**To:** Design team
**From:** Engineering manager
**Subject:** Kick-off, servo motor for robot joints

We supply drives to builders of six-axis industrial robots, who fit them into their own arms and hold spares. They need a servo motor with pinion, holding brake and position feedback for a main axis. Plan for 3,000 a year.

**Ratings**
- 4 N m continuous up to 2,500 rpm, 12 N m short peaks, 5,000 rpm top speed, both ways without end stops.
- The drive gives three-phase 200 V, 5 A continuous and 16 A peak.
- With its 24 V supply off or a wire broken, the motor must hold. The arm's weight puts 2.5 N m on the shaft; we want at least 5 N m. It must release at 21.6 V when hot.

**The arm's gear case (fixed)**
- Four M8 threads on a 145 mm circle, 37.5° either side of the width axis.
- A 116 mm bore, 68 mm deep, then a locating bore of 70 H7. Gear oil stands against the motor's front.
- The first wheel has 50 teeth. Its pinion has 10: normal module 1.5, 10° left-hand, profile shift 0.4, tip diameter 18.6 mm, lying 75 to 89 mm ahead of the mounting face.

**Room and mass, without leads**
- At most 160 x 150 mm across and 185 mm behind the mounting face.
- At most 9 kg, so that one fitter can lift it into the arm.

**Surroundings**
- Factory air at 5 to 40 °C, IP54. Transport and storage down to -25 °C.

**Controller and service**
- The arm reads a single-speed resolver at 7 V, 10 kHz, through a nine-pin D-sub, and has an input for PTC thermistors.
- A spare must run without retuning, so feedback and winding are aligned before dispatch.
- A workshop must be able to change the brake or the feedback and leave the winding in place.

## Design

All heights are from the mounting face, positive toward the pinion.

**What the pinion puts into the motor**

1. **Loads.** The pitch radius is 7.6 mm, so 12 N m gives 12 / 0.0076 = 1,580 N at the teeth. With the radial part that is about 1,700 N across the shaft. The 10° helix adds 1,580 x tan 10° = 280 N along it, which reverses with the torque.

**Using the hole in the gear case**

2. **The brake goes in front, inside the gear case's bore.** It is 31.6 mm long. Behind the rear bearing it would bring the motor from 164 to 196 mm behind the face, past the 185 allowed. Moving the stator forward by the missing 11 mm would push the front 7 mm of the stack out of its seat in the housing, which carries off its heat.

3. **Two main castings, a drum and a housing.** In a single casting the front bearing's shoulder would lie 185 mm down from the open rear. The 100 mm brake would also be trapped behind a stator with a 54 mm bore. With a joint at the flange, the drum comes out with brake and rotor, and the winding stays.

4. **The drum carries the mounting face.** Its 5 mm collar has four ears that are let into the flange, and the M8 bolts clamp them against the gear case. The housing's cast rim lies 0.3 mm back, so it never touches. The face and the 70 h7 pilot are turned in one chucking. The drum is 115 mm at its root, which leaves 0.5 mm a side in the 116 bore. A 3 mm O-ring in a 2.3 mm deep groove seals the joint with 23% squeeze.

**Torque from 57 mm of iron**

5. **Twelve teeth, eight poles, one coil a tooth.** These end turns rise 8 mm from the stack. A distributed winding needs about 20 mm at each end, and the extra 24 mm is more than the 21 mm left. Each coil has 50 turns of 0.9 mm wire, four coils in series a phase. At 0.96 N m an ampere, 4.4 A gives 4.2 N m. As the iron begins to saturate, 14 A gives about 12.9, both before some 4% of losses. Current density is 4.4 / 0.636 = 6.9 A/mm2.

6. **Rotor.** Sixteen NdFeB magnets lie on a 44 mm laminated core under a 0.3 mm glass band, with a 0.6 mm air gap. Twelve slots and eight poles cog every 15°, so the two rows are offset by 7.5°. Ribs on the laminations space the magnets, and the same sheet turned over serves the second row.

7. **Stack in aluminium.** The fit runs from 0.065 mm tight to 0.065 loose. At 80 K above room temperature the housing grows about 103 x 0.00001 x 80 = 0.08 mm more than the steel, so friction alone cannot hold the stack. Retaining compound fills the joint, and two lugs on each lamination lie in flutes of the housing. Without the compound they would carry 12 / 0.0515 = 233 N between them. A tighter fit would overload the casting when cold.

**A shaft that carries its own teeth**

8. **Pinion and shaft are one piece of 16MnCr5.** The tooth root is 12.7 mm across; a separate pinion on a 9 mm stub would have 1.8 mm of wall under its teeth. The neck behind is 12.5 mm, so the hob runs out freely, with R18 into the seal track. The cross force bends the neck most where it is 13 mm thick: 1,700 x 11.5 / 218 = 90 MPa. The axial force adds about 5 MPa.

9. **Bearings.** A 6205 in the drum is fixed both ways, so the pinion keeps its place as the motor warms. A 6203 floats in the rear shield against a wave spring. The load acts 38.5 mm ahead of the front bearing and the bearings are 156.5 mm apart: 1,700 x 195 / 156.5 = 2,120 N in front and 420 N behind.

10. **Oil.** A 20 x 40 x 7 fluororubber lip seal runs on a ground track, at 5.2 m/s at top speed.

**Holding with the power off**

11. **Spring-applied brake.** Four springs of 87 N clamp a lined disc between armature and end plate: 2 x 0.35 x 348 x 0.034 = 8 N m. The disc slides on a spline cut on the shaft, so the rotor can be drawn out endwise. Spacers, armature and lining together hold the gap between 0.15 and 0.25 mm.

**Zero and leads**

12. **Resolver.** Its rotor is keyed in line with the laminations' groove. Three clamps hold its stator, which can be turned to the electrical zero. A fixed flange would leave every part's angular error in the setting.

13. **Leads.** The brake's two leads pass the stator in a sleeved notch behind one tooth. Eight leads leave under a side cover through a rubber grommet, which a steel saddle squeezes from 7 to 6 mm. The saddle takes a pull; the cover does not. The resolver's three pairs leave separately through the cap.

**Making, at 3,000 a year**

- Housing, drum, rear shield, cap and lead cover: die-cast A380. Outsides stay as cast, so they need draft; machining is left to seats, holes and the label's recess.
- Laminations: stamped M400-50A with bonding varnish.
- Shaft: turned, hobbed, front end case-hardened, ground. The pinion is honed afterwards.
- Brake plates, disc and bearing retainer: laser-cut. Armature and end plate are ground, since the lining rubs on them.
- Brake body and spacers: turned. Lining: hot-pressed on the disc, then faced.
- End insulators: moulded PA6-GF30. Grommets: moulded NBR. Gaskets: cut from NBR sheet.
- Lead saddle: laser-cut and formed DC01. Balance plates (brass) and resolver clamps (C45): stamped. Brake springs: coiled.

**Bought**

- Bearings, seals, resolver, magnets, wire, slot liners, thermistors, sleeves, plugs and screws.

**Assembly**

1. Bond, wind and impregnate the stator. Warm the housing and drop the stack in, wet with compound.
2. Build the rotor. Close the brake with its disc centred on a mandrel.
3. Fit front bearing, retainer and brake in the drum. Slip the spline into the disc, press the rotor home, then fit circlip and seal.
4. Fit the rear shield. Guide the rotor into the stator while drawing the brake leads through, and screw the drum down.
5. Fit the resolver, set its zero, clamp it and close the cap.
6. Connect the earth, fit grommet, saddle and cover, and crimp the plugs. Leak-test, then plug the port.

**Service**

- The resolver comes out from under three cap screws.
- For the brake, open the lead cover and saddle, cut the two brake leads at the plug, free the resolver from the shaft and draw out the drum. The rotor is then pressed out of the front bearing; plan for a new seal and bearing.

**Check against the brief**

- 4 N m to 2,500 rpm: the torque is met by calculation at 4.4 A, and the drive's 5 A gives 5 x 0.96 less 4% = 4.6 N m; continuous running is to be tested. Line voltage from the magnets is 0.114 Wb x 4 x 262 x 1.22 = 146 V; by calculation the drive's 200 V carries this torque to 3,000 rpm. The winding's temperature decides.
- 12 N m: not shown yet. 14 A gives 12.9 x 0.96 = 12.4 after losses, on an estimate of saturation; it is to be measured, with the drive's 16 A in reserve. Flank pressure is about 1,260 MPa, or 1,540 with a load factor of 1.5, against a limit near 1,500 for endless running. Peaks must stay short; how many the flanks can take is to be worked out before release, from the arm's duty cycle, which we must ask for.
- 5,000 rpm: to be tested. The magnets then give 292 V, so the drive must weaken the field. Whether it can, and survives that voltage if it trips, is an open question to the robot's builder. No stop limits the shaft either way.
- Holding 5 N m: met by calculation, 8 N m at a friction of 0.35; 0.22 would be enough. To be confirmed on run-in linings.
- Release at 21.6 V, hot: to be tested. I estimate that it pulls over gaps up to 0.39 mm.
- Gear case, bolts and pinion: met on nominal sizes. The margin is thin at the drum, whose cast skin has 0.5 mm a side in the bore and 0.5 mm at its floor. The drawing's ±0.3 mm leaves 0.35 and 0.2; the skin's offset from the turned pilot must be limited to suit.
- Gear oil: the running seal's tightness is to be tested.
- Room: met, 144 x 134 mm and 164 mm behind the face, against 160 x 150 and 185.
- Mass: met, about 8 kg by estimate, against 9.
- 5 to 40 °C, IP54: to be tested.
- -25 °C: to be tested. With a stator fit 0.095 mm tight, the casting might yield slightly at the flutes below about 0 °C. A further 25 K tightens the fit by 103 x 0.00001 x 25 = 0.026 mm, so the tightest is 0.03 mm less, 0.065. That leaves only 0.004 mm for the rough 0 °C, so the tightest fit must be tested for yielding at -25 °C, and the compound hot in the loosest.
- Resolver, D-sub and thermistors: met, with single speed at 7 V and 10 kHz, nine pins and three PTC beads. Alignment before dispatch: met, by turning and clamping the resolver.
- Brake and feedback changed with the winding in place: met, though the brake takes workshop time.

design.py (build123d, millimetres) builds the pieces and their assembly, and ends with product, the parts list, where each made piece names the folder of its shop programs. Its other words: bodies: what moves as one, the first standing still; joins: how the copies of a body hold; joints: a tree, each at 0 in the pose drawn; after: joints that move first; stops: copies that meet at the end of a range; springs: their two ends; cables: drawn only; order: each copy with the way it comes from, and how far; show: about six seconds of the product at work; stands: false if it is held, hung or bolted down; mounted: what a wall, door or bench holds; part_of: the larger machine; in_place: wound, tied or threaded where it sits; yearly: how many are made in a year; spec: the ratings, loads, sizes and flows of such a product; drives: what moves each axis; tolerances: datums, sizes and fits that matter, by piece. Part 1 of 3:

FILE: design.py
"""Servo motor with pinion, brake and resolver for a main axis of an industrial robot: 4 N m, 5,000 rpm, 200 V."""

from functools import cache
from math import acos, atan, cos, degrees, pi, radians, sin, tan

from build123d import *


# Heights are measured from the mounting face toward the pinion; angles from +x, with the pads at 270.
FACE_HEIGHT = 190  # the mounting face above the floor
STOCK = 0.5  # on cast faces that are machined
DRAFT, CORE_DRAFT, SHORT_DRAFT = 0.5, 1.2, 3  # long outer walls, long cores, bosses and short walls
LEAD_IN = 0.5
CLEAR = {3: 3.4, 4: 4.5, 5: 5.5, 8: 9}
PITCH = {3: 0.5, 4: 0.7, 5: 0.8, 8: 1.25}

# Housing
FLANGE_W, FLANGE_T, FLANGE_EDGE, FLANGE_CORNER = 144, 14, 1.5, 6
FLANGE_D = 134
FLANGE_FRONT, FLANGE_SIDE = 96, 86  # what the cut corners leave of the edges
MOUNT_PCD, MOUNT_ANGLE = 145, 37.5
BARREL_D, REAR = 113, -134
PAD_W, PAD_Y, PAD_EDGE, SEAM = 69, 57.4, 2.5, -75
FLAT_Y, FLAT_W, FACET_X, FACET_Y = 47, 67, 42.3, 37  # the seat of the lead cover, and the facets beside it
RECESS_W, RECESS_H, RECESS_R, RECESS_Y, LABEL_Z = 44, 28, 3.2, 56.4, -32.5
LABEL_W, LABEL_H, LABEL_R, LABEL_T = 39, 23, 2, 0.2
PORT_Z, PORT_ANGLE, PORT_PROUD = -96.5, -5, 0.7
PORT_SCREW, PORT_SEAT_D, PORT_EDGE_Z, PORT_BOSS_W, PORT_THREAD = 5, 10, 1.3, 8, 7.5
PORT_SEAT = BARREL_D / 2 + (PORT_Z + FLANGE_T) * tan(radians(DRAFT)) + PORT_PROUD - 0.55 * PORT_SCREW
ROOM_D, FLAT_WALL, REAR_WALL = 100.4, 4, 7
WINDOW_W, WINDOW_Z = 26, -94  # lets the leads out behind the stator
INSULATOR_ROOM = 1.2  # the window's corners are cast back this far from the end insulator's rim
FLUTE_ANGLE, FLUTE_D, FLUTE_DEPTH = 29, 14, 4.2  # shallow flutes core the pad's corners and take the stator's lugs; the wall carries the shrink fit round them
FLANGE_RIM, FLANGE_TOP = 3.5, -0.3  # the flange is cored out from the front, and its cast rim stays clear of the gear case
SIDE_POCKET_L, SIDE_POCKET_R, SIDE_POCKET_T = 66, 62.5, 5  # and deeper between the drum's ears, to a floor of 5
CORE_PIN_R, CORE_PIN_X, CORE_PIN_Y = 51, 32, 56.5  # pins core the feet of the bosses from the rear, and the pad's corners from the front
EARTH_Z, EARTH_RIB = -104, 3.5
BOSS_D, SHIELD_BOSS_H = 10, 17

# Drum
DRUM_D, DRUM_RIM, DRUM_EDGE = 115, 67, 6
NOSE, NOSE_D = 72, 70  # the nose is the pilot, 70 as in IEC 60072; the cast skin behind it clears the gear case
MOUTH_D, MOUTH_FLOOR, SEAL_BOSS_D = 60, 57, 48  # the nose is cored out round the seal's boss
CROWN, DRUM_BORE, NOSE_WALL = 0.5, 108, 4
COLLAR_D, COLLAR_T, COLLAR_PLAY, HEAD_SINK = 127, 5, 0.5, 0.3  # let into the flange; its turned front is the mounting face, and the four M8 pass through its ears
SPIGOT_D, SPIGOT_END, SPIGOT_PLAY = 120, -10, 0.05
EAR_PCD, EAR_ANGLES, EAR_W = 138, (52, 128, 235, 305), 14  # uneven, so that the drum goes on one way only
MOUNT_CORD, MOUNT_GROOVE_W, MOUNT_GROOVE_H = 3, 4.2, 2.3  # O-ring 114 x 3, stretched on the drum's root
CORD, CORD_GROOVE_W, CORD_GROOVE_H = 1.5, 2, 1.2  # O-rings of the spigots
HUB_D, RIB_T, RIB_Z = 60, 3, 48

# Bearings and seal
FRONT_BORE, FRONT_D, FRONT_W, FRONT_Z = 25, 52, 15, 36  # 6205
REAR_BORE, REAR_D, REAR_W, REAR_Z = 17, 40, 12, -119  # 6203
SEAL_BORE, SEAL_D, SEAL_W, SEAL_Z, SEAL_LIP = 20, 40, 7, 55, 5.5  # DIN 3760
RELIEF_D, RELIEF_H, LAND_D = 46, 2, 35
RETAINER_D, RETAINER_BORE, RETAINER_T, RETAINER_PCD = 74, 44, 3, 63
HUB_END = FRONT_Z + 0.25  # the outer ring stands 0.05 to 0.33 proud of the hub, so that the retainer always bears on it
WAVE_D, WAVE_BORE, WAVE_H, WAVE_T = 39, 33, 3, 0.4

# Shaft
TIP, PINION_D, PINION_EDGE, PINION_TURN = 89, 18.6, 1.5, -13
MODULE, TEETH, HELIX = 1.5, 10, -10
SHIFT, BACKLASH = 0.4, 0.08  # free of undercut; the tips are shortened
PINION_W = 14  # 1,260 MPa on the flanks at 12 N m against a wheel of 50 teeth
NECK_D, NECK_R = 12.5, 18  # the neck follows the hob's run-out up into the track's lead-in
TRACK_OVER, TRACK_EDGE = 0.3, 1.2  # the track keeps its full diameter beyond the seal's front face
TRACK_END = SEAL_Z + SEAL_W + TRACK_OVER + TRACK_EDGE
SHOULDER_D, CORE_SEAT_D, WAIST_D, STEP_D = 31, 25, 22, 14
TAIL, NUT_THREAD, THREAD_RELIEF_D, THREAD_RELIEF_W = -160, 8, 6.2, 2.5
NUT_W, NUT_H, WASHER_T = 13, 6.8, 1.6  # ISO 4032 and ISO 7089
JOURNAL_FIT, CORE_FIT, SLIP_FIT = 0.012, 0.06, 0.02
FRONT_CLIP = (23.9, 1.2, 3)  # DIN 471 for 25: groove, thickness, width
KEY_W, KEY_H, KEY_L, KEY_DEPTH, KEYWAY_DEPTH = 3, 3, 10, 1.8, 1.4  # DIN 6885, clocks the resolver's rotor
TAB_GROOVE, TAB_H, TAB_PLAY = 1.4, 1.1, 0.1  # a groove in line with the key clocks the rotor's laminations by their tabs
CENTRE_D = 4  # centre holes

# Stator
STATOR_D, STATOR_BORE, STATOR_FIT, SLOTS = 103.03, 54, 0.06, 12
STATOR_LUG_D, STATOR_LUG_BLEND = 12, 0.5  # two lugs in the housing's flutes clock the stack, and hold it against the torque when the housing is hot
SHEET, SHEETS, STACK_TOP = 0.5, 114, -15
STACK = SHEET * SHEETS
STACK_END = STACK_TOP - STACK
TOOTH_W, TOOTH_NECK, TOOTH_ROOT, TIP_R, SLOT_MOUTH, SLOT_CORNER = 8.4, 29.5, 43, 28.2, 3, 0.75
LINER_T, LINER_LIP = 0.25, 1.5
INSULATOR_D, INSULATOR_T, INSULATOR_H, CHEEK_T, CHEEK_W = 91.4, 2, 9, 1.4, 10
COIL_IN, COIL_OUT, COIL_GAP = 30.2, 42.4, 2  # the gap lets the winding needle pass
PTC_D, PTC_L, PTC_R = 3, 8, 31.5
STAR_D, STAR_L, STAR_R, STAR_ANGLE = 4.5, 12, 39, 240  # the star point's insulated splice lies on an end turn
CONDUIT_D, CONDUIT_PLAY, CONDUIT_R, CONDUIT_L = 3.6, 0.1, 49.3, 66  # a sleeved notch behind one tooth takes the brake's leads
CRADLE_W, CRADLE_H = 6, 3  # on the insulator, for that sleeve

# Rotor
POLES, CORE_D, MAGNET_T, MAGNET_EDGE, MAGNET_ARC, MAGNET_L, STAGGER = 8, 44, 4.1, 1.7, 41, 28, 7.5
POLE_RIB_W, POLE_RIB_H = 1.4, 0.6  # ribs on the laminations space the magnets
ROTOR_D, BAND_T = CORE_D + 2 * MAGNET_T, 0.3
PLATE_T, PLATE_HOLE, PLATE_PCD = 3, 4, 38

# Brake
BRAKE_D, BRAKE_BORE, BRAKE_H, BRAKE_SEAT, BRAKE_PILOT, BRAKE_PLAY, BRAKE_PCD = 100, 42, 18, 30, 2, 0.1, 89
POCKET_IN, POCKET_OUT, POCKET_H, BRAKE_SLOT, BRAKE_SLOT_H, BRAKE_LEAD_ANGLE = 56, 78, 13, 6, 10, 270
BRAKE_GAP, ARMATURE_T, END_PLATE_T, END_PLATE_BORE, SCALLOP = 0.2, 4.8, 3.8, 54, 10.5
DISC_D, DISC_T, DISC_HOLE, DISC_HOLES, DISC_PCD = 74, 2, 4, 8, 65
LINING_D, LINING_BORE, LINING_T = 78, 56, 4.8  # pressed round the disc's rim and through its holes, then faced to this thickness over all
SPACER_D, SPACER_PLAY, SPACER_EDGE = 8, 0.5, 0.3
SPACER_L = BRAKE_GAP + ARMATURE_T + LINING_T  # these three thicknesses hold the gap between 0.15 and 0.25
SPRING_D, SPRING_WIRE, SPRING_COILS, SPRING_FREE, SPRING_HOLE, SPRING_DEPTH = 8, 1.4, 5, 17.4, 8.5, 14
SPLINE_MODULE, SPLINE_TEETH, SPLINE_PLAY, SPLINE_CONE = 1.25, 28, 0.12, 5
SPLINE_D, SPLINE_ROOT = SPLINE_MODULE * (SPLINE_TEETH + 2), SPLINE_MODULE * (SPLINE_TEETH - 2.5)
SPLINE_END, SPLINE_TOP = -1, FRONT_Z - 3  # cut on the shaft, and so long that it is in the disc 11 before the journal reaches its bearing
POLE_Z = BRAKE_SEAT - BRAKE_H
ARMATURE_Z = POLE_Z - BRAKE_GAP - ARMATURE_T
LINING_Z, DISC_RISE = ARMATURE_Z - LINING_T, (LINING_T - DISC_T) / 2
END_PLATE_Z = POLE_Z - SPACER_L - END_PLATE_T

# Rear shield and resolver
SHIELD_D, SHIELD_T, SHIELD_SPIGOT, SHIELD_PCD, SHIELD_ANGLE, SHIELD_EAR = 80, 4, 70, 88, 22, 12
SHIELD_PLAY = 0.5  # round flange and ears, in their seat on the housing's cast end
SHIELD_RIM_D, SHIELD_RIM_BORE = 77, 70  # a cast rim between the screws' seats and the gasket's, which centres the gasket
TUBE_D, WEB_BORE, WELL_D, WELL_H = 51, 30, 55, 7
RESOLVER_PILOT, RESOLVER_PILOT_H, RESOLVER_D, RESOLVER_L, RESOLVER_ROTOR, RESOLVER_BORE = 37, 4, 34, 22, 20, 9.52  # size 15
CLAMP_PCD, CLAMP_L, CLAMP_W, CLAMP_T, CLAMP_R, CLAMP_REACH = 45, 9.6, 8, 1.5, 2, 5.3
LEDGE_D, CLAMP_RELIEF = 51, 0.5  # each clamp bridges from the ledge to the resolver's flange
SHIELD_Z, DECK_Z = REAR - SHIELD_T, REAR + REAR_WALL
WELL_Z, WAVE_Z, TUBE_END = SHIELD_Z + WELL_H, REAR_Z - WAVE_H, REAR_Z + REAR_W + 1
RESOLVER_Z = WELL_Z + RESOLVER_PILOT_H - RESOLVER_L
KEY_Z = RESOLVER_Z + RESOLVER_L / 2

# Gaskets and grommets
GASKET_T, GASKET_SQUEEZE = 0.5, 0.1
GROMMET_SQUEEZE, GROMMET_HEAD = 1, 1.5
GROMMET_W, GROMMET_H, GROMMET_L, GROMMET_NECK = 14, 7, 14, 12  # the lead grommet, free

# A saddle screwed to the housing squeezes the lead grommet by 14%, which shuts it on each lead and takes a pull
SADDLE_W, SADDLE_H, SADDLE_L, SADDLE_T = GROMMET_W - 0.4, GROMMET_H - GROMMET_SQUEEZE, 7, 1
SADDLE_SPAN, SADDLE_SCREW_X, SADDLE_Z, SADDLE_BOSS = 35, 13.5, -124.5, 2.5

# Resolver cap
CAP_D, CAP_END, CAP_EDGE = 50, -164, 3
CAP_WALL, CAP_FLANGE_D, CAP_FLANGE_T, CAP_PCD, CAP_LIP, CAP_PLAY = 2, 69, 2.5, 62, 2, 0.4
CAP_Z = SHIELD_Z - GASKET_T + GASKET_SQUEEZE
CAP_GATE_X = 34  # a flat for the gate
NOTCH_W, NOTCH_Z, CAP_GROMMET_L, PAIRS_PCD = 8, -145, 9, 2.9

# Lead cover
COVER_W, COVER_EAR_T, COVER_EDGE, COVER_FOOT, COVER_SCREW_X, COVER_SCREW_Y = 47.4, 4.4, 1.5, 2, 29.2, 51.5
COVER_Y, COVER_EAR_W = 56.8, 68.4
COVER_TOP = SEAM - GASKET_T + GASKET_SQUEEZE
COVER_WALL, OUTLET_W, OUTLET_H = 2.4, 11.6, 6.3  # the cover squeezes only the grommet's short neck
BUNDLE_Y = FLAT_Y + SADDLE_H / 2

# Leads
POWER_WIRE, SMALL_WIRE, COIL_WIRE, PAIR_WIRE = 1.8, 1.3, 1.1, 1.8
POWER_SLEEVE, RESOLVER_SLEEVE, SLEEVE_WALL = 8, 5.8, 0.4
IN_GROMMET = {"U": (2.5, -1.2, POWER_WIRE), "V": (0, -1.2, POWER_WIRE), "W": (-2.5, -1.2, POWER_WIRE), "earth": (0, 1.3, POWER_WIRE),
              "brake +": (2.3, 1.3, SMALL_WIRE), "brake -": (-2.3, 1.3, SMALL_WIRE), "PTC 1": (4.3, 1.3, SMALL_WIRE), "PTC 2": (-4.3, 1.3, SMALL_WIRE)}  # x, y and size of each lead's hole
PLUG_W, PLUG_H, PLUG_L, PLUG_GRIP, PLUG_Y = 18, 20, 22, 6, 68
PLUG_Z = PLUG_H / 2 - FACE_HEIGHT
POWER_WAY = [(0, -BUNDLE_Y, REAR), (0, -BUNDLE_Y, -144), (-9, -48, -170), (10, -3, -170), (22, 34, -166.5), (24, PLUG_Y, PLUG_Z), (0, PLUG_Y, PLUG_Z)]
POWER_BEND, POWER_BARE = 15, 5
RESOLVER_PLUG = Pos(-27, 22.3, -183.7) * Rot(0, 0, 6) * Rot(-28, -15, 0)
RESOLVER_BEND, RESOLVER_LOOP, RESOLVER_GRIP = 8, 52, 5

# Resolver plug: three tiers of thin hooked sheet, with heights from its mating face
PLUG_SHEET, LID_T, HOOK_T = 0.5, 0.8, 1.2
LOCK_L, LOCK_W, LOCK_H, LOCK_HOOK, LOCK_NOTCH, SHELL_L = 33, 11, 3.8, 5, 11, 13
INSERT_L, INSERT_W, INSERT_T, PIN_PITCH, PIN_ROW = 29, 8.4, 2.2, 2.77, 1.42
HOOD_L, HOOD_SIDE, HOOD_SLIT_X, HOOD_Z, HOOD_HOOK, HOOD_TOP = 31, 28.6, 5, 7.8, 9, 12
GRIP_L, GRIP_W, GRIP_NECK, GRIP_BOSS, GRIP_Z, GRIP_TOP, GRIP_CURL = 30, 8, 21, 12, 16.5, 20.5, 1.6


def polar(radius, angle):
    return radius * cos(radians(angle)), radius * sin(radians(angle))


def circle_of(pcd, count, first=0):
    return [polar(pcd / 2, first + k * 360 / count) for k in range(count)]


def corners_of(angle):
    """Four directions, mirrored about both axes."""
    return [angle, 180 - angle, 180 + angle, 360 - angle]


def lean(height, angle):
    return height * tan(radians(angle))


MOUNT_HOLES = [polar(MOUNT_PCD / 2, a) for a in corners_of(MOUNT_ANGLE)]
EAR_HOLES = [polar(EAR_PCD / 2, a) for a in EAR_ANGLES]
SHIELD_HOLES = [polar(SHIELD_PCD / 2, a) for a in corners_of(SHIELD_ANGLE)]
FLUTES = [polar(STATOR_D / 2 + FLUTE_DEPTH - FLUTE_D / 2, 270 + side * FLUTE_ANGLE) for side in (-1, 1)]
COVER_HOLES = [(-COVER_SCREW_X, -COVER_SCREW_Y), (COVER_SCREW_X, -COVER_SCREW_Y)]
RETAINER_ANGLES, BRAKE_ANGLES, GUIDE_ANGLES = (45, 135, 225, 315), (60, 170, 300), (0, 120, 240)  # the brake bolts on one way only, with its leads over the stator's notch
RETAINER_HOLES = [polar(RETAINER_PCD / 2, a) for a in RETAINER_ANGLES]
BRAKE_HOLES = [polar(BRAKE_PCD / 2, a) for a in BRAKE_ANGLES]
GUIDE_HOLES = [polar(BRAKE_PCD / 2, a) for a in GUIDE_ANGLES]
SPRING_HOLES = circle_of(BRAKE_PCD, 4, 45)
CLAMP_ANGLES = (30, 150, 270)
CLAMP_HOLES = [polar(CLAMP_PCD / 2, a) for a in CLAMP_ANGLES]
CAP_HOLES = circle_of(CAP_PCD, 3, 30)
PAIR_HOLES = circle_of(PAIRS_PCD, 3, 90)
SADDLE_HOLES = [(-SADDLE_SCREW_X, -FLAT_Y), (SADDLE_SCREW_X, -FLAT_Y)]


def tapped(size, places, start, way, length, through=False):
    """Tapped holes: the thread's size, each mouth, the direction into the metal, and the length of full thread."""
    return dict(size=size, mouths=[(*p, start) if len(p) == 2 else p for p in places], way=way, length=length, through=through)


UP, DOWN = (0, 0, 1), (0, 0, -1)
TAPS = {
    "Housing": {"drum": tapped(5, EAR_HOLES, -COLLAR_T, DOWN, FLANGE_T - COLLAR_T, True),
                "shield": tapped(5, SHIELD_HOLES, REAR, UP, 10),
                "cover": tapped(4, COVER_HOLES, SEAM, UP, 9),
                "earth": tapped(4, [(0, -FLAT_Y)], EARTH_Z, (0, 1, 0), FLAT_WALL + EARTH_RIB + 1, True),
                "saddle": tapped(3, SADDLE_HOLES, SADDLE_Z, (0, 1, 0), FLAT_WALL + SADDLE_BOSS, True),
                "port": tapped(PORT_SCREW, [polar(PORT_SEAT, PORT_ANGLE)], PORT_Z, (*polar(-1, PORT_ANGLE), 0), PORT_THREAD, True)},
    "Drum": {"retainer": tapped(4, RETAINER_HOLES, HUB_END, UP, 10.5), "brake": tapped(5, BRAKE_HOLES, BRAKE_SEAT, UP, 13.5)},
    "Rear shield": {"clamps": tapped(3, CLAMP_HOLES, WELL_Z + CLAMP_RELIEF, UP, 5.5), "cap": tapped(3, CAP_HOLES, SHIELD_Z, UP, 6.5)},
    "Brake body": {"guides": tapped(4, GUIDE_HOLES, 0, UP, 8)},
}


def outline(points, plane=Plane.XY):
    """A sketch through (u, v) or (u, v, corner radius)."""
    with BuildSketch(plane) as sketch:
        Polygon(*[p[:2] for p in points], align=None)
        for u, v, radius in (p for p in points if len(p) == 3):
            fillet(sketch.vertices().sort_by_distance((u, v, 0))[0], radius)
    return sketch.sketch


def half_section(points):
    """A sketch through (radius, height), to be revolved."""
    return outline(points, Plane.XZ)


def ring_section(bore, outside, low, high):
    return half_section([(bore / 2, low), (outside / 2, low), (outside / 2, high), (bore / 2, high)])


def rounded(width, height, radius, at=(0, 0)):
    with BuildSketch() as sketch:
        with Locations(at):
            RectangleRounded(width, height, radius)
    return sketch.sketch


def lobe(inner, outer, width, angle):
    """A round-ended lobe between two radii."""
    with BuildSketch() as sketch:
        with Locations(polar((inner + outer) / 2, angle)):
            SlotCenterToCenter(outer - inner, width, rotation=angle)
    return sketch.sketch


def wide_ears(width):
    """The drum's ears: each takes one mounting bolt and one of the drum's screws."""
    with BuildSketch() as sketch:
        for bolt, screw in zip(MOUNT_HOLES, EAR_HOLES):
            core = outline([(0.75 * bolt[0], 0.75 * bolt[1]), bolt, screw, (0.75 * screw[0], 0.75 * screw[1])][::1 if bolt[0] * bolt[1] > 0 else -1])
            add(offset(core, width / 2, mode=Mode.PRIVATE))
    return sketch.sketch


def eared(diameter, ears, blend):
    """A disc with its ears blended in."""
    with BuildSketch() as sketch:
        Circle(diameter / 2)
        add(ears)
        fillet([v for v in sketch.vertices() if abs(Vector(v).length - diameter / 2) < 0.01 and abs(v.Y) > 0.01], blend)
    return sketch.sketch


def tapered(sketch, wide, narrow, angle):
    """A drafted prism from the height where it is widest to the height where it is narrowest."""
    way = UP if narrow > wide else DOWN
    with BuildPart() as prism:
        extrude(Pos(0, 0, wide) * sketch, abs(narrow - wide), dir=way)
        draft([f for f in prism.faces() if abs(f.normal_at().Z) < 0.5], Plane((0, 0, wide), z_dir=way), angle)
    return prism.part


def drill_depth(tap):
    return tap["length"] + (1 if tap["through"] else 3 * PITCH[tap["size"]])


def tap_holes(taps):
    """The metal that drill and tap take away."""
    holes = []
    for tap in taps.values():
        major, core, depth = tap["size"] / 2, (tap["size"] - PITCH[tap["size"]]) / 2, drill_depth(tap)
        end = [(major, depth), (0, depth)] if tap["through"] else [(major, tap["length"]), (core, tap["length"]), (core, depth), (0, depth + lean(core, 31))]
        with BuildPart() as hole:
            revolve(half_section([(0, -0.5), (major, -0.5), *end]), Axis.Z)
        holes += [Plane(mouth, z_dir=tap["way"]).location * hole.part for mouth in tap["mouths"]]
    return holes


def tooth_flank(module, teeth, shift, helix, backlash, root, tip):
    """(radius, half angle of the tooth) at the root, along the involute, and at the tip."""
    pitch = module * teeth / 2 / cos(radians(helix))
    pressure = atan(tan(radians(20)) / cos(radians(helix)))
    base = pitch * cos(pressure)
    half = (pi / 2 + 2 * shift * tan(radians(20)) - backlash / module) / teeth + tan(pressure) - pressure
    rolls = [(r, acos(min(base / r, 1))) for r in (root, (root + tip) / 2, tip)]
    return [(r, degrees(half - tan(roll) + roll)) for r, roll in rolls]


def toothed(teeth, flank):
    """A wheel's section with a gap on +x."""
    step, (root, foot), (tip, _) = 360 / teeth, flank[0], flank[-1]
    with BuildSketch() as sketch:
        with BuildLine():
            for middle in ((k + 0.5) * step for k in range(teeth)):
                rising, falling = [polar(r, middle - a) for r, a in flank], [polar(r, middle + a) for r, a in flank[::-1]]
                ThreePointArc(*rising)
                ThreePointArc(rising[-1], polar(tip, middle), falling[0])
                ThreePointArc(*falling)
                ThreePointArc(falling[-1], polar(root, middle + step / 2), polar(root, middle + step - foot))
        make_face()
    return sketch.sketch


# ---------------------------------------------------------------- housing

FLANGE_OUTLINE = [(sx * x / 2, sy * y / 2, FLANGE_CORNER) for sx, sy in ((1, 1), (-1, 1), (-1, -1), (1, -1))
                  for x, y in [(FLANGE_W, FLANGE_SIDE), (FLANGE_FRONT, FLANGE_D)][::sx * sy]]
RECESS_D = COLLAR_D + 2 * COLLAR_PLAY
FLANGE_PARTING = FLANGE_TOP - FLANGE_EDGE
HOUSING_BORE = [(RECESS_D / 2 + LEAD_IN, FLANGE_TOP), (RECESS_D / 2, FLANGE_TOP - LEAD_IN), (RECESS_D / 2, -COLLAR_T), (SPIGOT_D / 2 + LEAD_IN, -COLLAR_T),
                (SPIGOT_D / 2, -COLLAR_T - 2 * LEAD_IN), (SPIGOT_D / 2, SPIGOT_END - LEAD_IN), (STATOR_D / 2 + LEAD_IN, SPIGOT_END - LEAD_IN),
                (STATOR_D / 2, SPIGOT_END - 3 * LEAD_IN), (STATOR_D / 2, STACK_END), (FLAT_Y - FLAT_WALL, STACK_END)]
PORT = Plane((*polar(PORT_SEAT, PORT_ANGLE), PORT_Z), z_dir=(*polar(1, PORT_ANGLE), 0))
SHIELD_SEAT = [(SHIELD_SPIGOT / 2, DECK_Z + 1), (SHIELD_SPIGOT / 2, REAR + 2 * LEAD_IN), (SHIELD_SPIGOT / 2 + LEAD_IN, REAR)]


@cache
def housing_skin():
    """The outside of the casting; the die parts under the flange's upper edge."""
    facet = lean(SEAM - REAR, DRAFT)
    shoulders = [(-FACET_X, -FACET_Y), (-FLAT_W / 2 - facet, -FLAT_Y - STOCK - 2 * facet), (FLAT_W / 2 + facet, -FLAT_Y - STOCK - 2 * facet), (FACET_X, -FACET_Y), (FACET_X, 0), (-FACET_X, 0)]
    with BuildPart() as barrel:
        revolve(half_section([(0, -FLANGE_T), (BARREL_D / 2, -FLANGE_T), (BARREL_D / 2 - lean(-FLANGE_T - REAR, DRAFT), REAR - STOCK), (0, REAR - STOCK)]), Axis.Z)
        split(bisect_by=Plane.XZ.offset(FLAT_Y - 1), keep=Keep.BOTTOM)
        add(tapered(outline(shoulders), -FLANGE_T, REAR - STOCK, DRAFT))
        add(tapered(rounded(PAD_W, 30, PAD_EDGE, (0, 15 - PAD_Y)), -FLANGE_T, SEAM - STOCK, DRAFT))
        fillet(barrel.edges().group_by(Axis.Z)[0], FLANGE_EDGE)
    with BuildPart() as skin:
        add([tapered(outline(FLANGE_OUTLINE), FLANGE_PARTING, face, 1) for face in (-FLANGE_T, FLANGE_TOP)])
        fillet(skin.edges().group_by(Axis.Z)[0], FLANGE_EDGE)
        fillet(skin.edges().group_by(Axis.Z)[-1], FLANGE_EDGE - 0.3)
        add(barrel.part)
        with Locations(*[(x, y, REAR - STOCK) for x, y in SHIELD_HOLES + [polar(CORE_PIN_R, a) for a in (*corners_of(SHIELD_ANGLE), PORT_ANGLE)]]):
            Cone(1.8, 1.3, 10, align=(Align.CENTER, Align.CENTER, Align.MIN), mode=Mode.SUBTRACT)
        fillet([e for e in skin.edges().filter_by_position(Axis.Z, -FLANGE_T - 0.01, -FLANGE_T + 0.01) if Vector(e @ 0.5).length < PAD_W - 1 and abs((e @ 0.5).Y) < PAD_Y + 1], 0.8)
        for holes, size in ((MOUNT_HOLES, CLEAR[8]), (EAR_HOLES, 5)):  # cast countersinks break the edges that the drills leave
            with Locations(*[(x, y, -FLANGE_T) for x, y in holes]):
                Cone(size / 2 + LEAD_IN, size / 2 - 3 * LEAD_IN, 4 * LEAD_IN, align=(Align.CENTER, Align.CENTER, Align.MIN), mode=Mode.SUBTRACT)
    return skin.part


@cache
def housing_room():
    """The inside of the casting, with the lead window and the cored mounting holes."""
    bore, seat, clear = STATOR_D / 2 - STOCK, SPIGOT_D / 2 - STOCK, INSULATOR_D / 2 + INSULATOR_ROOM
    with BuildSketch() as relief:
        add(outline([p[:2] for p in FLANGE_OUTLINE]))
        offset(amount=-FLANGE_RIM)
        fillet(relief.vertices(), FLANGE_CORNER - FLANGE_RIM)
    with BuildSketch() as sides:
        Rectangle(FLANGE_W - 2 * FLANGE_RIM - 2, SIDE_POCKET_L)
        Circle(SIDE_POCKET_R, mode=Mode.SUBTRACT)
        fillet(sides.vertices(), 2)
    with BuildPart() as pockets:
        add([tapered(side, STOCK - COLLAR_T, SIDE_POCKET_T - FLANGE_T, SHORT_DRAFT) for side in sides.faces()])
        fillet(pockets.edges().group_by(Axis.Z)[0], 1)
    with BuildPart() as coring:
        add(tapered(relief.sketch, FLANGE_TOP, STOCK - COLLAR_T, SHORT_DRAFT))
        fillet(coring.edges().group_by(Axis.Z)[0], 0.6)
        add(pockets.part)
    with BuildPart() as flat_wall:
        add(tapered(rounded(90, 30, 3, (0, FLAT_WALL - FLAT_Y - 15)), DECK_Z - 1, STACK_END + 1, 1))
        add(tapered(rounded(WINDOW_W, 30, 2, (0, -FLAT_Y)), STACK_END + 2, WINDOW_Z, SHORT_DRAFT), mode=Mode.SUBTRACT)
        revolve(half_section([(0, STACK_END + 1), (clear, STACK_END + 1), (clear - lean(STACK_END + 1 - WINDOW_Z, CORE_DRAFT), WINDOW_Z), (0, WINDOW_Z)]), Axis.Z, mode=Mode.SUBTRACT)
    with BuildPart() as room:
        revolve(half_section([(0, STACK_END + STOCK), (ROOM_D / 2, STACK_END + STOCK), (ROOM_D / 2 - lean(STACK_END - DECK_Z, 1), DECK_Z, 2), (0, DECK_Z)]), Axis.Z)
        add(flat_wall.part, mode=Mode.SUBTRACT)
        for x, y in SADDLE_HOLES:
            add(tapered(rounded(BOSS_D - 1, 12, 2, (x, y + FLAT_WALL + SADDLE_BOSS - 6)), DECK_Z - 1, SADDLE_Z + 4, SHORT_DRAFT), mode=Mode.SUBTRACT)
        add(tapered(rounded(BOSS_D, 12, 3, (0, FLAT_WALL + EARTH_RIB - FLAT_Y - 5.5)), DECK_Z - 1, WINDOW_Z - 2, CORE_DRAFT), mode=Mode.SUBTRACT)
        add(Rot(0, 0, PORT_ANGLE) * tapered(rounded(12, PORT_BOSS_W, 3, (PORT_SEAT - PORT_THREAD + 5.6, 0)), DECK_Z - 1, PORT_Z + PORT_SCREW, CORE_DRAFT), mode=Mode.SUBTRACT)
        for angle in corners_of(SHIELD_ANGLE):
            add(tapered(lobe(SHIELD_PCD / 2, ROOM_D / 2 + 2, BOSS_D - 0.4, angle), DECK_Z - 1, REAR + SHIELD_BOSS_H, SHORT_DRAFT), mode=Mode.SUBTRACT)
        revolve(half_section([(0, STOCK - COLLAR_T), (seat, STOCK - COLLAR_T), (seat - 0.3, SPIGOT_END, 0.6),
                              (bore + 0.3, SPIGOT_END), (ROOM_D / 2, STACK_END + STOCK), (0, STACK_END + STOCK)]), Axis.Z)
        revolve(half_section([(0, DECK_Z), (SHIELD_SPIGOT / 2 - 0.3, DECK_Z), (SHIELD_SPIGOT / 2 - 0.7, REAR - STOCK), (0, REAR - STOCK)]), Axis.Z)
        with Locations(*[(x, y, STACK_END - STOCK) for x, y in FLUTES]):
            Cone(FLUTE_D / 2 - lean(SPIGOT_END - STACK_END, DRAFT), FLUTE_D / 2, SPIGOT_END - STACK_END + 2 * STOCK, align=(Align.CENTER, Align.CENTER, Align.MIN))
        add(coring.part)
        with Locations(*[(x, y, -FLANGE_T) for x, y in MOUNT_HOLES]):
            Cone(CLEAR[8] / 2 - 0.8, CLEAR[8] / 2 - 0.3, FLANGE_T - COLLAR_T + STOCK, align=(Align.CENTER, Align.CENTER, Align.MIN))
        with Locations(*[(x, y, -FLANGE_T) for x, y in EAR_HOLES]):
            Cone(1.3, 1.8, FLANGE_T - COLLAR_T + STOCK, align=(Align.CENTER, Align.CENTER, Align.MIN))
        with Locations(*[(x, -CORE_PIN_Y, STOCK - COLLAR_T) for x in (-CORE_PIN_X, CORE_PIN_X)]):
            Cone(1.5, 2, 7, align=(Align.CENTER, Align.CENTER, Align.MAX))
    return room.part


def make_housing():
    with BuildPart() as housing:
        add(housing_skin())
        add(housing_room(), mode=Mode.SUBTRACT)
        revolve(ring_section(SHIELD_SPIGOT - 4, SHIELD_D + 2 * SHIELD_PLAY, REAR - 2 * STOCK, REAR), Axis.Z, mode=Mode.SUBTRACT)
        for angle in corners_of(SHIELD_ANGLE):
            extrude(Pos(0, 0, REAR) * lobe(SHIELD_SPIGOT / 2, SHIELD_PCD / 2, SHIELD_EAR + 2 * SHIELD_PLAY, angle), 2 * STOCK, dir=DOWN, mode=Mode.SUBTRACT)
        for seat in (HOUSING_BORE, SHIELD_SEAT):
            revolve(half_section([(0, seat[0][1]), *seat, (0, seat[-1][1])]), Axis.Z, mode=Mode.SUBTRACT)
        extrude(wide_ears(EAR_W + 2 * COLLAR_PLAY), COLLAR_T, dir=DOWN, mode=Mode.SUBTRACT)
        with Locations(*MOUNT_HOLES):
            Hole(CLEAR[8] / 2, FLANGE_T + 1)
        with Locations((0, -FLAT_Y, SEAM)):
            Box(BARREL_D, 20, SEAM - REAR + 1, align=(Align.CENTER, Align.MAX, Align.MAX), mode=Mode.SUBTRACT)
        with BuildSketch(Plane.XZ.offset(RECESS_Y)):
            with Locations((0, LABEL_Z)):
                RectangleRounded(RECESS_W, RECESS_H, RECESS_R)
        extrude(amount=2, mode=Mode.SUBTRACT)
        with Locations(PORT.location):
            Cylinder(PORT_SEAT_D / 2, PORT_SCREW, align=(Align.CENTER, Align.CENTER, Align.MIN), mode=Mode.SUBTRACT)
        with Locations(PORT.offset(PORT_EDGE_Z).location):
            Cone(PORT_SEAT_D / 2, PORT_SEAT_D / 2 + lean(2, 30), 2, align=(Align.CENTER, Align.CENTER, Align.MIN), mode=Mode.SUBTRACT)
        add(tap_holes(TAPS["Housing"]), mode=Mode.SUBTRACT)
    return housing.part


def make_label():
    with BuildPart() as label:
        extrude(rounded(LABEL_W, LABEL_H, LABEL_R), LABEL_T)
    return label.part


# ---------------------------------------------------------------- drum

def spigot(diameter, root, end):
    """A spigot from its end to its root, and the middle of its O-ring groove."""
    radius, way = (diameter - SPIGOT_PLAY) / 2, 1 if end > root else -1
    return [(radius - LEAD_IN, end), (radius, end - way * LEAD_IN), (radius, root)], (root + end) / 2


def cord_groove(diameter, middle):
    return ring_section(diameter - 2 * CORD_GROOVE_H, diameter + 1, middle - CORD_GROOVE_W / 2, middle + CORD_GROOVE_W / 2)


EAR_SINK_D = 2.24 * 5 + 2 * HEAD_SINK  # ISO 10642
DRUM_SPIGOT, DRUM_CORD_Z = spigot(SPIGOT_D, -COLLAR_T, SPIGOT_END)
BRAKE_REGISTER = [(BRAKE_D / 2 + LEAD_IN, BRAKE_SEAT - BRAKE_PILOT - STOCK), (BRAKE_D / 2, BRAKE_SEAT - BRAKE_PILOT), (BRAKE_D / 2, BRAKE_SEAT), (RETAINER_D / 2 + 1, BRAKE_SEAT), (RETAINER_D / 2 + 1, HUB_END)]
FRONT_SEAT = [(FRONT_D / 2 + LEAD_IN, HUB_END), (FRONT_D / 2, HUB_END + LEAD_IN), (FRONT_D / 2, FRONT_Z + FRONT_W), (RELIEF_D / 2, FRONT_Z + FRONT_W),
              (RELIEF_D / 2, FRONT_Z + FRONT_W + RELIEF_H), (LAND_D / 2, FRONT_Z + FRONT_W + RELIEF_H), (LAND_D / 2, SEAL_Z + 1)]
SEAL_BOSS_Z = SEAL_Z + SEAL_W + 3 * LEAD_IN
SEAL_SEAT = [(SEAL_D / 2 + LEAD_IN, SEAL_BOSS_Z), (SEAL_D / 2, SEAL_Z + SEAL_W), (SEAL_D / 2, SEAL_Z), (LAND_D / 2 - 1, SEAL_Z)]
NOSE_PILOT = [(NOSE_D / 2 - LEAD_IN, NOSE), (NOSE_D / 2, NOSE - LEAD_IN), (NOSE_D / 2, DRUM_RIM + CROWN), (NOSE_D / 2 + 3, DRUM_RIM + CROWN)]


@cache
def drum_skin():
    """The outside of the casting; the die parts under the collar."""
    root, rim = DRUM_D / 2, DRUM_D / 2 - lean(DRUM_RIM, DRAFT)
    with BuildPart() as skin:
        add(tapered(eared(COLLAR_D, wide_ears(EAR_W), 2), -COLLAR_T - STOCK, STOCK, 2))
        revolve(half_section([(root - 1, 1), (root - 1, -MOUNT_GROOVE_H), (root + MOUNT_GROOVE_W - 0.1, -MOUNT_GROOVE_H, 0.8), (root + MOUNT_GROOVE_W + 0.1, 1)]), Axis.Z, mode=Mode.SUBTRACT)
        revolve(half_section([(0, -COLLAR_T), (root + 1.5, -COLLAR_T), (root + 1.5, -MOUNT_GROOVE_H), (root, -MOUNT_GROOVE_H, 0.8), (rim, DRUM_RIM, DRUM_EDGE),
                              (NOSE_D / 2 + STOCK + 0.1, DRUM_RIM + CROWN, 0.8), (NOSE_D / 2 + STOCK - 0.1, NOSE), (0, NOSE)]), Axis.Z)
        revolve(half_section([(0, -COLLAR_T), (COLLAR_D / 2 - 1, -COLLAR_T), (COLLAR_D / 2 - 1, -COLLAR_T - STOCK), (SPIGOT_D / 2 + STOCK + 0.1, -COLLAR_T - STOCK, 0.6),
                              (SPIGOT_D / 2 + STOCK - 0.1, SPIGOT_END), (0, SPIGOT_END)]), Axis.Z)
        revolve(half_section([(0, NOSE), (MOUTH_D / 2 + lean(NOSE - MOUTH_FLOOR, SHORT_DRAFT), NOSE), (MOUTH_D / 2, MOUTH_FLOOR, 1.5),
                              (SEAL_BOSS_D / 2 + 0.4, MOUTH_FLOOR, 1.5), (SEAL_BOSS_D / 2, SEAL_BOSS_Z), (SEAL_D / 2 - 0.3, SEAL_BOSS_Z),
                              (SEAL_D / 2 - 0.7, SEAL_Z + STOCK, 0.8), (0, SEAL_Z + STOCK)]), Axis.Z, mode=Mode.SUBTRACT)
    return skin.part


@cache
def drum_room():
    """The inside of the casting, round the bearing hub, its ribs and the bosses."""
    mouth, roof, hub_end, shoulder = SPIGOT_END, DRUM_RIM - NOSE_WALL, HUB_END - STOCK, FRONT_Z + FRONT_W - STOCK
    with BuildPart() as room:
        revolve(half_section([(0, mouth), (DRUM_BORE / 2, mouth), (DRUM_BORE / 2 - lean(roof - mouth, CORE_DRAFT), roof, 2.5),
                              (MOUTH_D / 2 + NOSE_WALL + 0.6, roof + CROWN, 2), (MOUTH_D / 2 + NOSE_WALL, MOUTH_FLOOR - NOSE_WALL, 1.5), (HUB_D / 2 + 0.6, MOUTH_FLOOR - NOSE_WALL, 1),
                              (HUB_D / 2, hub_end), (FRONT_D / 2 - 0.25, hub_end), (FRONT_D / 2 - 0.75, shoulder, 0.8),
                              (RELIEF_D / 2 - STOCK, shoulder), (RELIEF_D / 2 - STOCK - 0.2, shoulder + RELIEF_H, 0.8), (LAND_D / 2 - 0.4, shoulder + RELIEF_H),
                              (LAND_D / 2 - 0.7, SEAL_Z + STOCK), (0, SEAL_Z + STOCK)]), Axis.Z)
        for angle in RETAINER_ANGLES:
            add(tapered(lobe(HUB_D / 2 + 0.5, RETAINER_PCD / 2, BOSS_D - 1.2, angle), roof + 1, hub_end, 1.5), mode=Mode.SUBTRACT)
            add(tapered(lobe(RETAINER_PCD / 2, DRUM_D / 2, RIB_T + 1, angle), roof + 1, RIB_Z, 2), mode=Mode.SUBTRACT)
        for angle in BRAKE_ANGLES:
            add(tapered(lobe(BRAKE_PCD / 2, DRUM_D / 2, BOSS_D, angle), roof + 1, BRAKE_SEAT - STOCK, CORE_DRAFT), mode=Mode.SUBTRACT)
            add(tapered(lobe(BRAKE_D / 2 + 3, DRUM_D / 2, 7, angle), BRAKE_SEAT - STOCK, BRAKE_SEAT - BRAKE_PILOT - STOCK, SHORT_DRAFT), mode=Mode.SUBTRACT)
    return room.part


def make_drum():
    with BuildPart() as drum:
        add(drum_skin())
        add(drum_room(), mode=Mode.SUBTRACT)
        revolve(half_section([*DRUM_SPIGOT, (EAR_PCD, -COLLAR_T), (EAR_PCD, SPIGOT_END)]), Axis.Z, mode=Mode.SUBTRACT)
        revolve(cord_groove(SPIGOT_D, DRUM_CORD_Z), Axis.Z, mode=Mode.SUBTRACT)
        revolve(half_section([*NOSE_PILOT, (NOSE_PILOT[-1][0], NOSE)]), Axis.Z, mode=Mode.SUBTRACT)
        for seat in (BRAKE_REGISTER + FRONT_SEAT, SEAL_SEAT):
            revolve(half_section([(0, seat[0][1]), *seat, (0, seat[-1][1])]), Axis.Z, mode=Mode.SUBTRACT)
        revolve(ring_section(DRUM_D + MOUNT_GROOVE_W, 2 * EAR_PCD, 0, 2 * STOCK), Axis.Z, mode=Mode.SUBTRACT)
        with Locations(*EAR_HOLES):
            CounterSinkHole(CLEAR[5] / 2, EAR_SINK_D / 2, COLLAR_T + 1, 90)
        with Locations(*MOUNT_HOLES):
            Hole(CLEAR[8] / 2, COLLAR_T + 1)
        add(tap_holes(TAPS["Drum"]), mode=Mode.SUBTRACT)
    return drum.part


def make_bearing_retainer():
    with BuildPart() as retainer:
        with BuildSketch():
            Circle(RETAINER_D / 2)
            Circle(RETAINER_BORE / 2, mode=Mode.SUBTRACT)
            with Locations(*RETAINER_HOLES):
                Circle(CLEAR[4] / 2, mode=Mode.SUBTRACT)
        extrude(amount=RETAINER_T)
    return retainer.part


# ---------------------------------------------------------------- rear shield, cap and lead cover

SHIELD_PILOT, SHIELD_CORD_Z = spigot(SHIELD_SPIGOT, REAR, DECK_Z)
REAR_SEAT = [(REAR_D / 2 + LEAD_IN, TUBE_END), (REAR_D / 2, TUBE_END - LEAD_IN), (REAR_D / 2, WAVE_Z), (WEB_BORE / 2 - 1, WAVE_Z)]
RESOLVER_SEAT = [(SHIELD_RIM_BORE / 2, SHIELD_Z - STOCK), (SHIELD_RIM_BORE / 2, SHIELD_Z), (WELL_D / 2 + LEAD_IN, SHIELD_Z), (WELL_D / 2, SHIELD_Z + LEAD_IN), (WELL_D / 2, WELL_Z), (LEDGE_D / 2, WELL_Z),
                 (LEDGE_D / 2 - CLAMP_RELIEF, WELL_Z + CLAMP_RELIEF), (RESOLVER_PILOT / 2 + LEAD_IN, WELL_Z + CLAMP_RELIEF), (RESOLVER_PILOT / 2, WELL_Z + CLAMP_RELIEF + LEAD_IN),
                 (RESOLVER_PILOT / 2, WELL_Z + RESOLVER_PILOT_H), (WEB_BORE / 2 - 1, WELL_Z + RESOLVER_PILOT_H)]


@cache
def shield_skin():
    """The outside of the casting with the resolver's well; the die parts at the flange's inner face."""
    floor, pilot, face = WELL_Z - STOCK, WELL_Z + RESOLVER_PILOT_H - STOCK, SHIELD_Z - STOCK
    with BuildPart() as skin:
        add(tapered(eared(SHIELD_D, [lobe(SHIELD_D / 2 - SHIELD_EAR, SHIELD_PCD / 2, SHIELD_EAR, a) for a in corners_of(SHIELD_ANGLE)], 3), REAR + STOCK, face, 2))
        revolve(half_section([(0, REAR), (SHIELD_D / 2 - 1, REAR), (SHIELD_D / 2 - 1, REAR + STOCK), (SHIELD_SPIGOT / 2 + 0.7, REAR + STOCK, 0.6), (SHIELD_SPIGOT / 2 + 0.4, DECK_Z, 0.8),
                              (TUBE_D / 2 + 0.7, DECK_Z, 2), (TUBE_D / 2, TUBE_END), (0, TUBE_END)]), Axis.Z)
        revolve(half_section([(0, face), (WELL_D / 2 - 0.3, face), (WELL_D / 2 - 0.7, floor, 0.8), (LEDGE_D / 2 - 0.2, floor), (LEDGE_D / 2 - 1.2, floor + CLAMP_RELIEF),
                              (RESOLVER_PILOT / 2 - 0.4, floor + CLAMP_RELIEF), (RESOLVER_PILOT / 2 - 0.7, pilot, 0.8), (0, pilot)]), Axis.Z, mode=Mode.SUBTRACT)
    return skin.part


@cache
def shield_room():
    """The cored bearing seat."""
    pilot = WELL_Z + RESOLVER_PILOT_H - STOCK
    with BuildPart() as room:
        revolve(half_section([(0, TUBE_END), (REAR_D / 2 - 0.25, TUBE_END), (REAR_D / 2 - 0.75, WAVE_Z + STOCK, 0.8), (WEB_BORE / 2 + 0.4, WAVE_Z + STOCK), (WEB_BORE / 2, pilot), (0, pilot)]), Axis.Z)
    return room.part


def make_rear_shield():
    with BuildPart() as shield:
        add(shield_skin())
        add(shield_room(), mode=Mode.SUBTRACT)
        revolve(ring_section(SHIELD_RIM_D, 2 * SHIELD_PCD, SHIELD_Z - 2 * STOCK, SHIELD_Z), Axis.Z, mode=Mode.SUBTRACT)
        revolve(half_section([*SHIELD_PILOT, (SHIELD_PCD, REAR), (SHIELD_PCD, DECK_Z)]), Axis.Z, mode=Mode.SUBTRACT)
        revolve(cord_groove(SHIELD_SPIGOT, SHIELD_CORD_Z), Axis.Z, mode=Mode.SUBTRACT)
        for seat in (REAR_SEAT, RESOLVER_SEAT):
            revolve(half_section([(0, seat[0][1]), *seat, (0, seat[-1][1])]), Axis.Z, mode=Mode.SUBTRACT)
        with Locations(*[(x, y, REAR) for x, y in SHIELD_HOLES]):
            Hole(CLEAR[5] / 2, SHIELD_T + 1)
        add(tap_holes(TAPS["Rear shield"]), mode=Mode.SUBTRACT)
    return shield.part


def notch_section(top, squeeze=0):
    """The cap's lead notch, about the middle of the leads."""
    half, high = NOTCH_W / 2 + squeeze, top - NOTCH_Z
    mouth = half + lean(high + half, SHORT_DRAFT)
    return outline([(-mouth, high), (-half, -half, half - 0.3), (half, -half, half - 0.3), (mouth, high)])

@cache
def cap_skin():
    """The outside of the casting; the die parts at the flange's seat."""
    under, lip = CAP_Z - CAP_FLANGE_T, (WELL_D - CAP_PLAY) / 2
    with BuildPart() as skin:
        revolve(half_section([(0, CAP_END), (CAP_D / 2 - lean(under - CAP_END, 1), CAP_END, CAP_EDGE), (CAP_D / 2, under, 1.5), (CAP_FLANGE_D / 2 - 0.06, under, 0.8),
                              (CAP_FLANGE_D / 2, CAP_Z), (lip, CAP_Z, 0.6), (lip - 0.2, CAP_Z + CAP_LIP), (0, CAP_Z + CAP_LIP)]), Axis.Z)
        split(bisect_by=Plane((CAP_GATE_X, 0, CAP_Z), z_dir=(-1, 0, lean(1, 1))))
    return skin.part


@cache
def cap_room():
    """The inside of the casting, with the lead notch and the screw holes."""
    top, floor, inside, under = CAP_Z + CAP_LIP, CAP_END + CAP_WALL, CAP_D / 2 - CAP_WALL, CAP_Z - CAP_FLANGE_T
    with BuildPart() as room:
        revolve(half_section([(0, top), (inside + 2.4, top), (inside + 2.2, CAP_Z), (inside + 0.2, under), (inside - 0.6, floor, CAP_EDGE - 1.5), (0, floor)]), Axis.Z)
        extrude(Pos(0, 0, NOTCH_Z) * Rot(90, 0, 0) * notch_section(top), CAP_FLANGE_D / 2 + 1, dir=(0, 1, 0))
        with Locations(*[(x, y, under) for x, y in CAP_HOLES]):
            Cone(CLEAR[3] / 2, CLEAR[3] / 2 + lean(CAP_FLANGE_T, SHORT_DRAFT), CAP_FLANGE_T, align=(Align.CENTER, Align.CENTER, Align.MIN))
    return room.part


def make_resolver_cap():
    with BuildPart() as cap:
        add(cap_skin())
        add(cap_room(), mode=Mode.SUBTRACT)
    return cap.part


def make_cap_grommet():
    with BuildPart() as grommet:
        extrude(notch_section(CAP_Z + GASKET_SQUEEZE, GROMMET_SQUEEZE / 2), CAP_GROMMET_L, dir=UP)
        extrude(Pos(0, 0, CAP_GROMMET_L) * notch_section(CAP_Z + GASKET_SQUEEZE, GROMMET_SQUEEZE / 2 + GROMMET_HEAD), GROMMET_HEAD, dir=UP)  # keeps it in the notch
        with Locations(*PAIR_HOLES):  # one for each pair; the notch squeezes them shut
            Hole(PAIR_WIRE / 2)
    return grommet.part


def make_cap_gasket():
    with BuildPart() as gasket:
        with BuildSketch():
            Circle(CAP_FLANGE_D / 2)
            Circle(WELL_D / 2, mode=Mode.SUBTRACT)
            with Locations(*CAP_HOLES):
                Circle(CLEAR[3] / 2, mode=Mode.SUBTRACT)
        extrude(amount=GASKET_T)
    return gasket.part


def make_resolver_clamp():
    with BuildPart() as clamp:
        with BuildSketch():
            with Locations((CLAMP_L / 2 - CLAMP_REACH, 0)):
                RectangleRounded(CLAMP_L, CLAMP_W, CLAMP_R)
            Circle(CLEAR[3] / 2, mode=Mode.SUBTRACT)
        extrude(amount=CLAMP_T)
    return clamp.part


# The cover lies on its open side: x across, y along the motor, z away from the housing's flat.
COVER_H, COVER_L = COVER_Y - FLAT_Y, COVER_TOP - REAR
COVER_ROOM_H = COVER_H - COVER_WALL
EAR_SECTION = [(-COVER_EAR_W / 2, 0), (COVER_EAR_W / 2, 0), (COVER_EAR_W / 2 - 0.2, COVER_H, PAD_EDGE - 0.5), (0.2 - COVER_EAR_W / 2, COVER_H, PAD_EDGE - 0.5)]


@cache
def cover_skin():
    side, foot, ear, seat = COVER_W / 2, COVER_W / 2 + COVER_FOOT, COVER_EAR_W / 2 + 0.2, COVER_L - COVER_EAR_T - 0.04
    flank = [(foot, 0), (foot - 0.05, 0.8), (side + 0.1, 1, COVER_FOOT - 0.3), (side - 0.2, COVER_H, COVER_EDGE)]
    with BuildPart() as ears:
        extrude(outline(EAR_SECTION, Plane.XZ), COVER_L, dir=(0, 1, 0))
        add(tapered(outline([(-ear, seat, 2), (ear, seat, 2), (ear, COVER_L + 2), (-ear, COVER_L + 2)]), 0, COVER_H, DRAFT), mode=Mode.INTERSECT)
    with BuildPart() as skin:
        extrude(outline([*flank, *[(-p[0], *p[1:]) for p in flank[::-1]]], Plane.XZ), COVER_L - 1, dir=(0, 1, 0))
        add(tapered(rounded(2 * foot + 0.2, 2 * COVER_L, COVER_FOOT + 2, (0, COVER_L)), 0, COVER_H, 1), mode=Mode.INTERSECT)
        add(ears.part)
    return skin.part


@cache
def cover_room():
    """The lead duct and its outlet."""
    with BuildPart() as room:
        add(tapered(rounded(COVER_W - 2 * COVER_WALL, COVER_L + 5, 2, (0, COVER_WALL + (COVER_L + 5) / 2)), 0, COVER_ROOM_H, SHORT_DRAFT))
        fillet(room.edges().group_by(Axis.Z)[-1], 1)
        add(tapered(rounded(OUTLET_W, 12, 1, (0, 2)), 0, OUTLET_H, SHORT_DRAFT))
    return room.part


def cover_holes():
    """The screw holes, cored from the seam."""
    depth = COVER_EAR_T + 0.2
    with BuildPart() as holes:
        with Locations(*[Pos(x, COVER_L, -y - FLAT_Y) * Rot(-90, 0, 0) for x, y in COVER_HOLES]):
            Cone(CLEAR[4] / 2, CLEAR[4] / 2 + lean(depth, SHORT_DRAFT), depth, align=(Align.CENTER, Align.CENTER, Align.MAX))
    return holes.part


def make_lead_cover():
    with BuildPart() as cover:
        add(cover_skin())
        add([cover_room(), cover_holes()], mode=Mode.SUBTRACT)
    return cover.part


GASKET_WEB, GASKET_NOTCH = 3.2, 4
GASKET_HALF = [(COVER_W / 2 - COVER_WALL, COVER_H - GASKET_WEB, 1), (COVER_W / 2 - COVER_WALL, 0), (COVER_SCREW_X - GASKET_NOTCH / 2, 0),
               (COVER_SCREW_X - GASKET_NOTCH / 2, COVER_H - GASKET_WEB, 1.5), (COVER_SCREW_X + GASKET_NOTCH / 2, COVER_H - GASKET_WEB, 1.5),
               (COVER_SCREW_X + GASKET_NOTCH / 2, 0), (COVER_EAR_W / 2, 0), (COVER_EAR_W / 2, COVER_H, PAD_EDGE - 0.5)]
GASKET_OUTLINE = [*GASKET_HALF, *[(-p[0], *p[1:]) for p in GASKET_HALF[::-1]]]


def make_cover_gasket():
    with BuildPart() as gasket:
        extrude(outline(GASKET_OUTLINE), GASKET_T, dir=UP)
    return gasket.part


def make_lead_grommet():
    neck = COVER_WALL + 0.4
    with BuildPart() as grommet:
        extrude(rounded(GROMMET_NECK, GROMMET_H, 0.5), neck)
        extrude(Pos(0, 0, neck) * rounded(GROMMET_W, GROMMET_H, 0.5), GROMMET_L - neck)
        for x, y, wire in IN_GROMMET.values():
            with Locations((x, y, GROMMET_L)):
                Hole(wire / 2)
    return grommet.part


def make_lead_saddle():
    inside, outside, tight, wide = SADDLE_W / 2, SADDLE_W / 2 + SADDLE_T, SADDLE_T, 2 * SADDLE_T
    half = [(inside, SADDLE_H, tight), (inside, 0, wide), (SADDLE_SPAN / 2, 0), (SADDLE_SPAN / 2, SADDLE_T), (outside, SADDLE_T, tight), (outside, SADDLE_H + SADDLE_T, wide)]
    with BuildPart() as saddle:
        extrude(outline([*half, *[(-p[0], *p[1:]) for p in half[::-1]]], Plane.XZ), SADDLE_L / 2, both=True)
        with Locations(*[(x, 0, SADDLE_T) for x, _ in SADDLE_HOLES]):
            Hole(CLEAR[3] / 2)
    return saddle.part


# ---------------------------------------------------------------- shaft and rotor

TRACK_Z, CORE_SEAT_END, RESOLVER_TOP = SEAL_Z - 0.5, STACK_END - PLATE_T - 2, RESOLVER_Z + RESOLVER_L
THREAD_END, COLLAR_Z = RESOLVER_Z + 1, STACK_TOP + PLATE_T
# Steps from the spline outward: diameter, the height where it ends, and its chamfer along and across the axis.
FRONT_STEPS = [(SHOULDER_D, FRONT_Z, 0.3, 0.3), (FRONT_BORE + JOURNAL_FIT, TRACK_Z, 0.6, 0.3), (SEAL_BORE, TRACK_END, TRACK_EDGE, (SEAL_BORE - PINION_D) / 2)]
REAR_STEPS = [(SHOULDER_D, COLLAR_Z, 0.3, 0.3), (CORE_SEAT_D + CORE_FIT, CORE_SEAT_END, 1.5, 0.4), (WAIST_D, REAR_Z + REAR_W, 0.3, 0.3), (REAR_BORE + JOURNAL_FIT, REAR_Z - 2, 1, 0.3),
              (STEP_D, RESOLVER_TOP, 0.3, 0.3), (RESOLVER_BORE - SLIP_FIT, THREAD_END, 0.3, 0.3), (NUT_THREAD, TAIL, 1, 1)]
PINION_ROOT = MODULE * (TEETH / cos(radians(HELIX)) - 2.5 + 2 * SHIFT)
NECK_SLOPE = (SEAL_BORE - PINION_D) / 2 / TRACK_EDGE
NECK_Z = TRACK_END + (PINION_D - NECK_D) / 2 / NECK_SLOPE
CLIP_GROOVE = (FRONT_CLIP[0], FRONT_Z + FRONT_W, FRONT_CLIP[1] + 0.1)
SPLINE_BLANK = [(SHOULDER_D / 2, SPLINE_TOP), (SPLINE_D / 2, SPLINE_TOP - SPLINE_CONE), (SPLINE_D / 2, SPLINE_END)]  # its cone centres the disc, and brings the teeth to a point
KEY_FLOOR, TAB_FLOOR = RESOLVER_BORE / 2 - KEY_DEPTH, CORE_SEAT_D / 2 - TAB_GROOVE


def stepped(steps, start):
    """The outline of a run of steps, from the spline to the end."""
    points = []
    for diameter, end, along, across in steps:
        way = 1 if end > start else -1
        points += [(diameter / 2, start), (diameter / 2, end - way * along), (diameter / 2 - across, end)]
        start = end
    return points
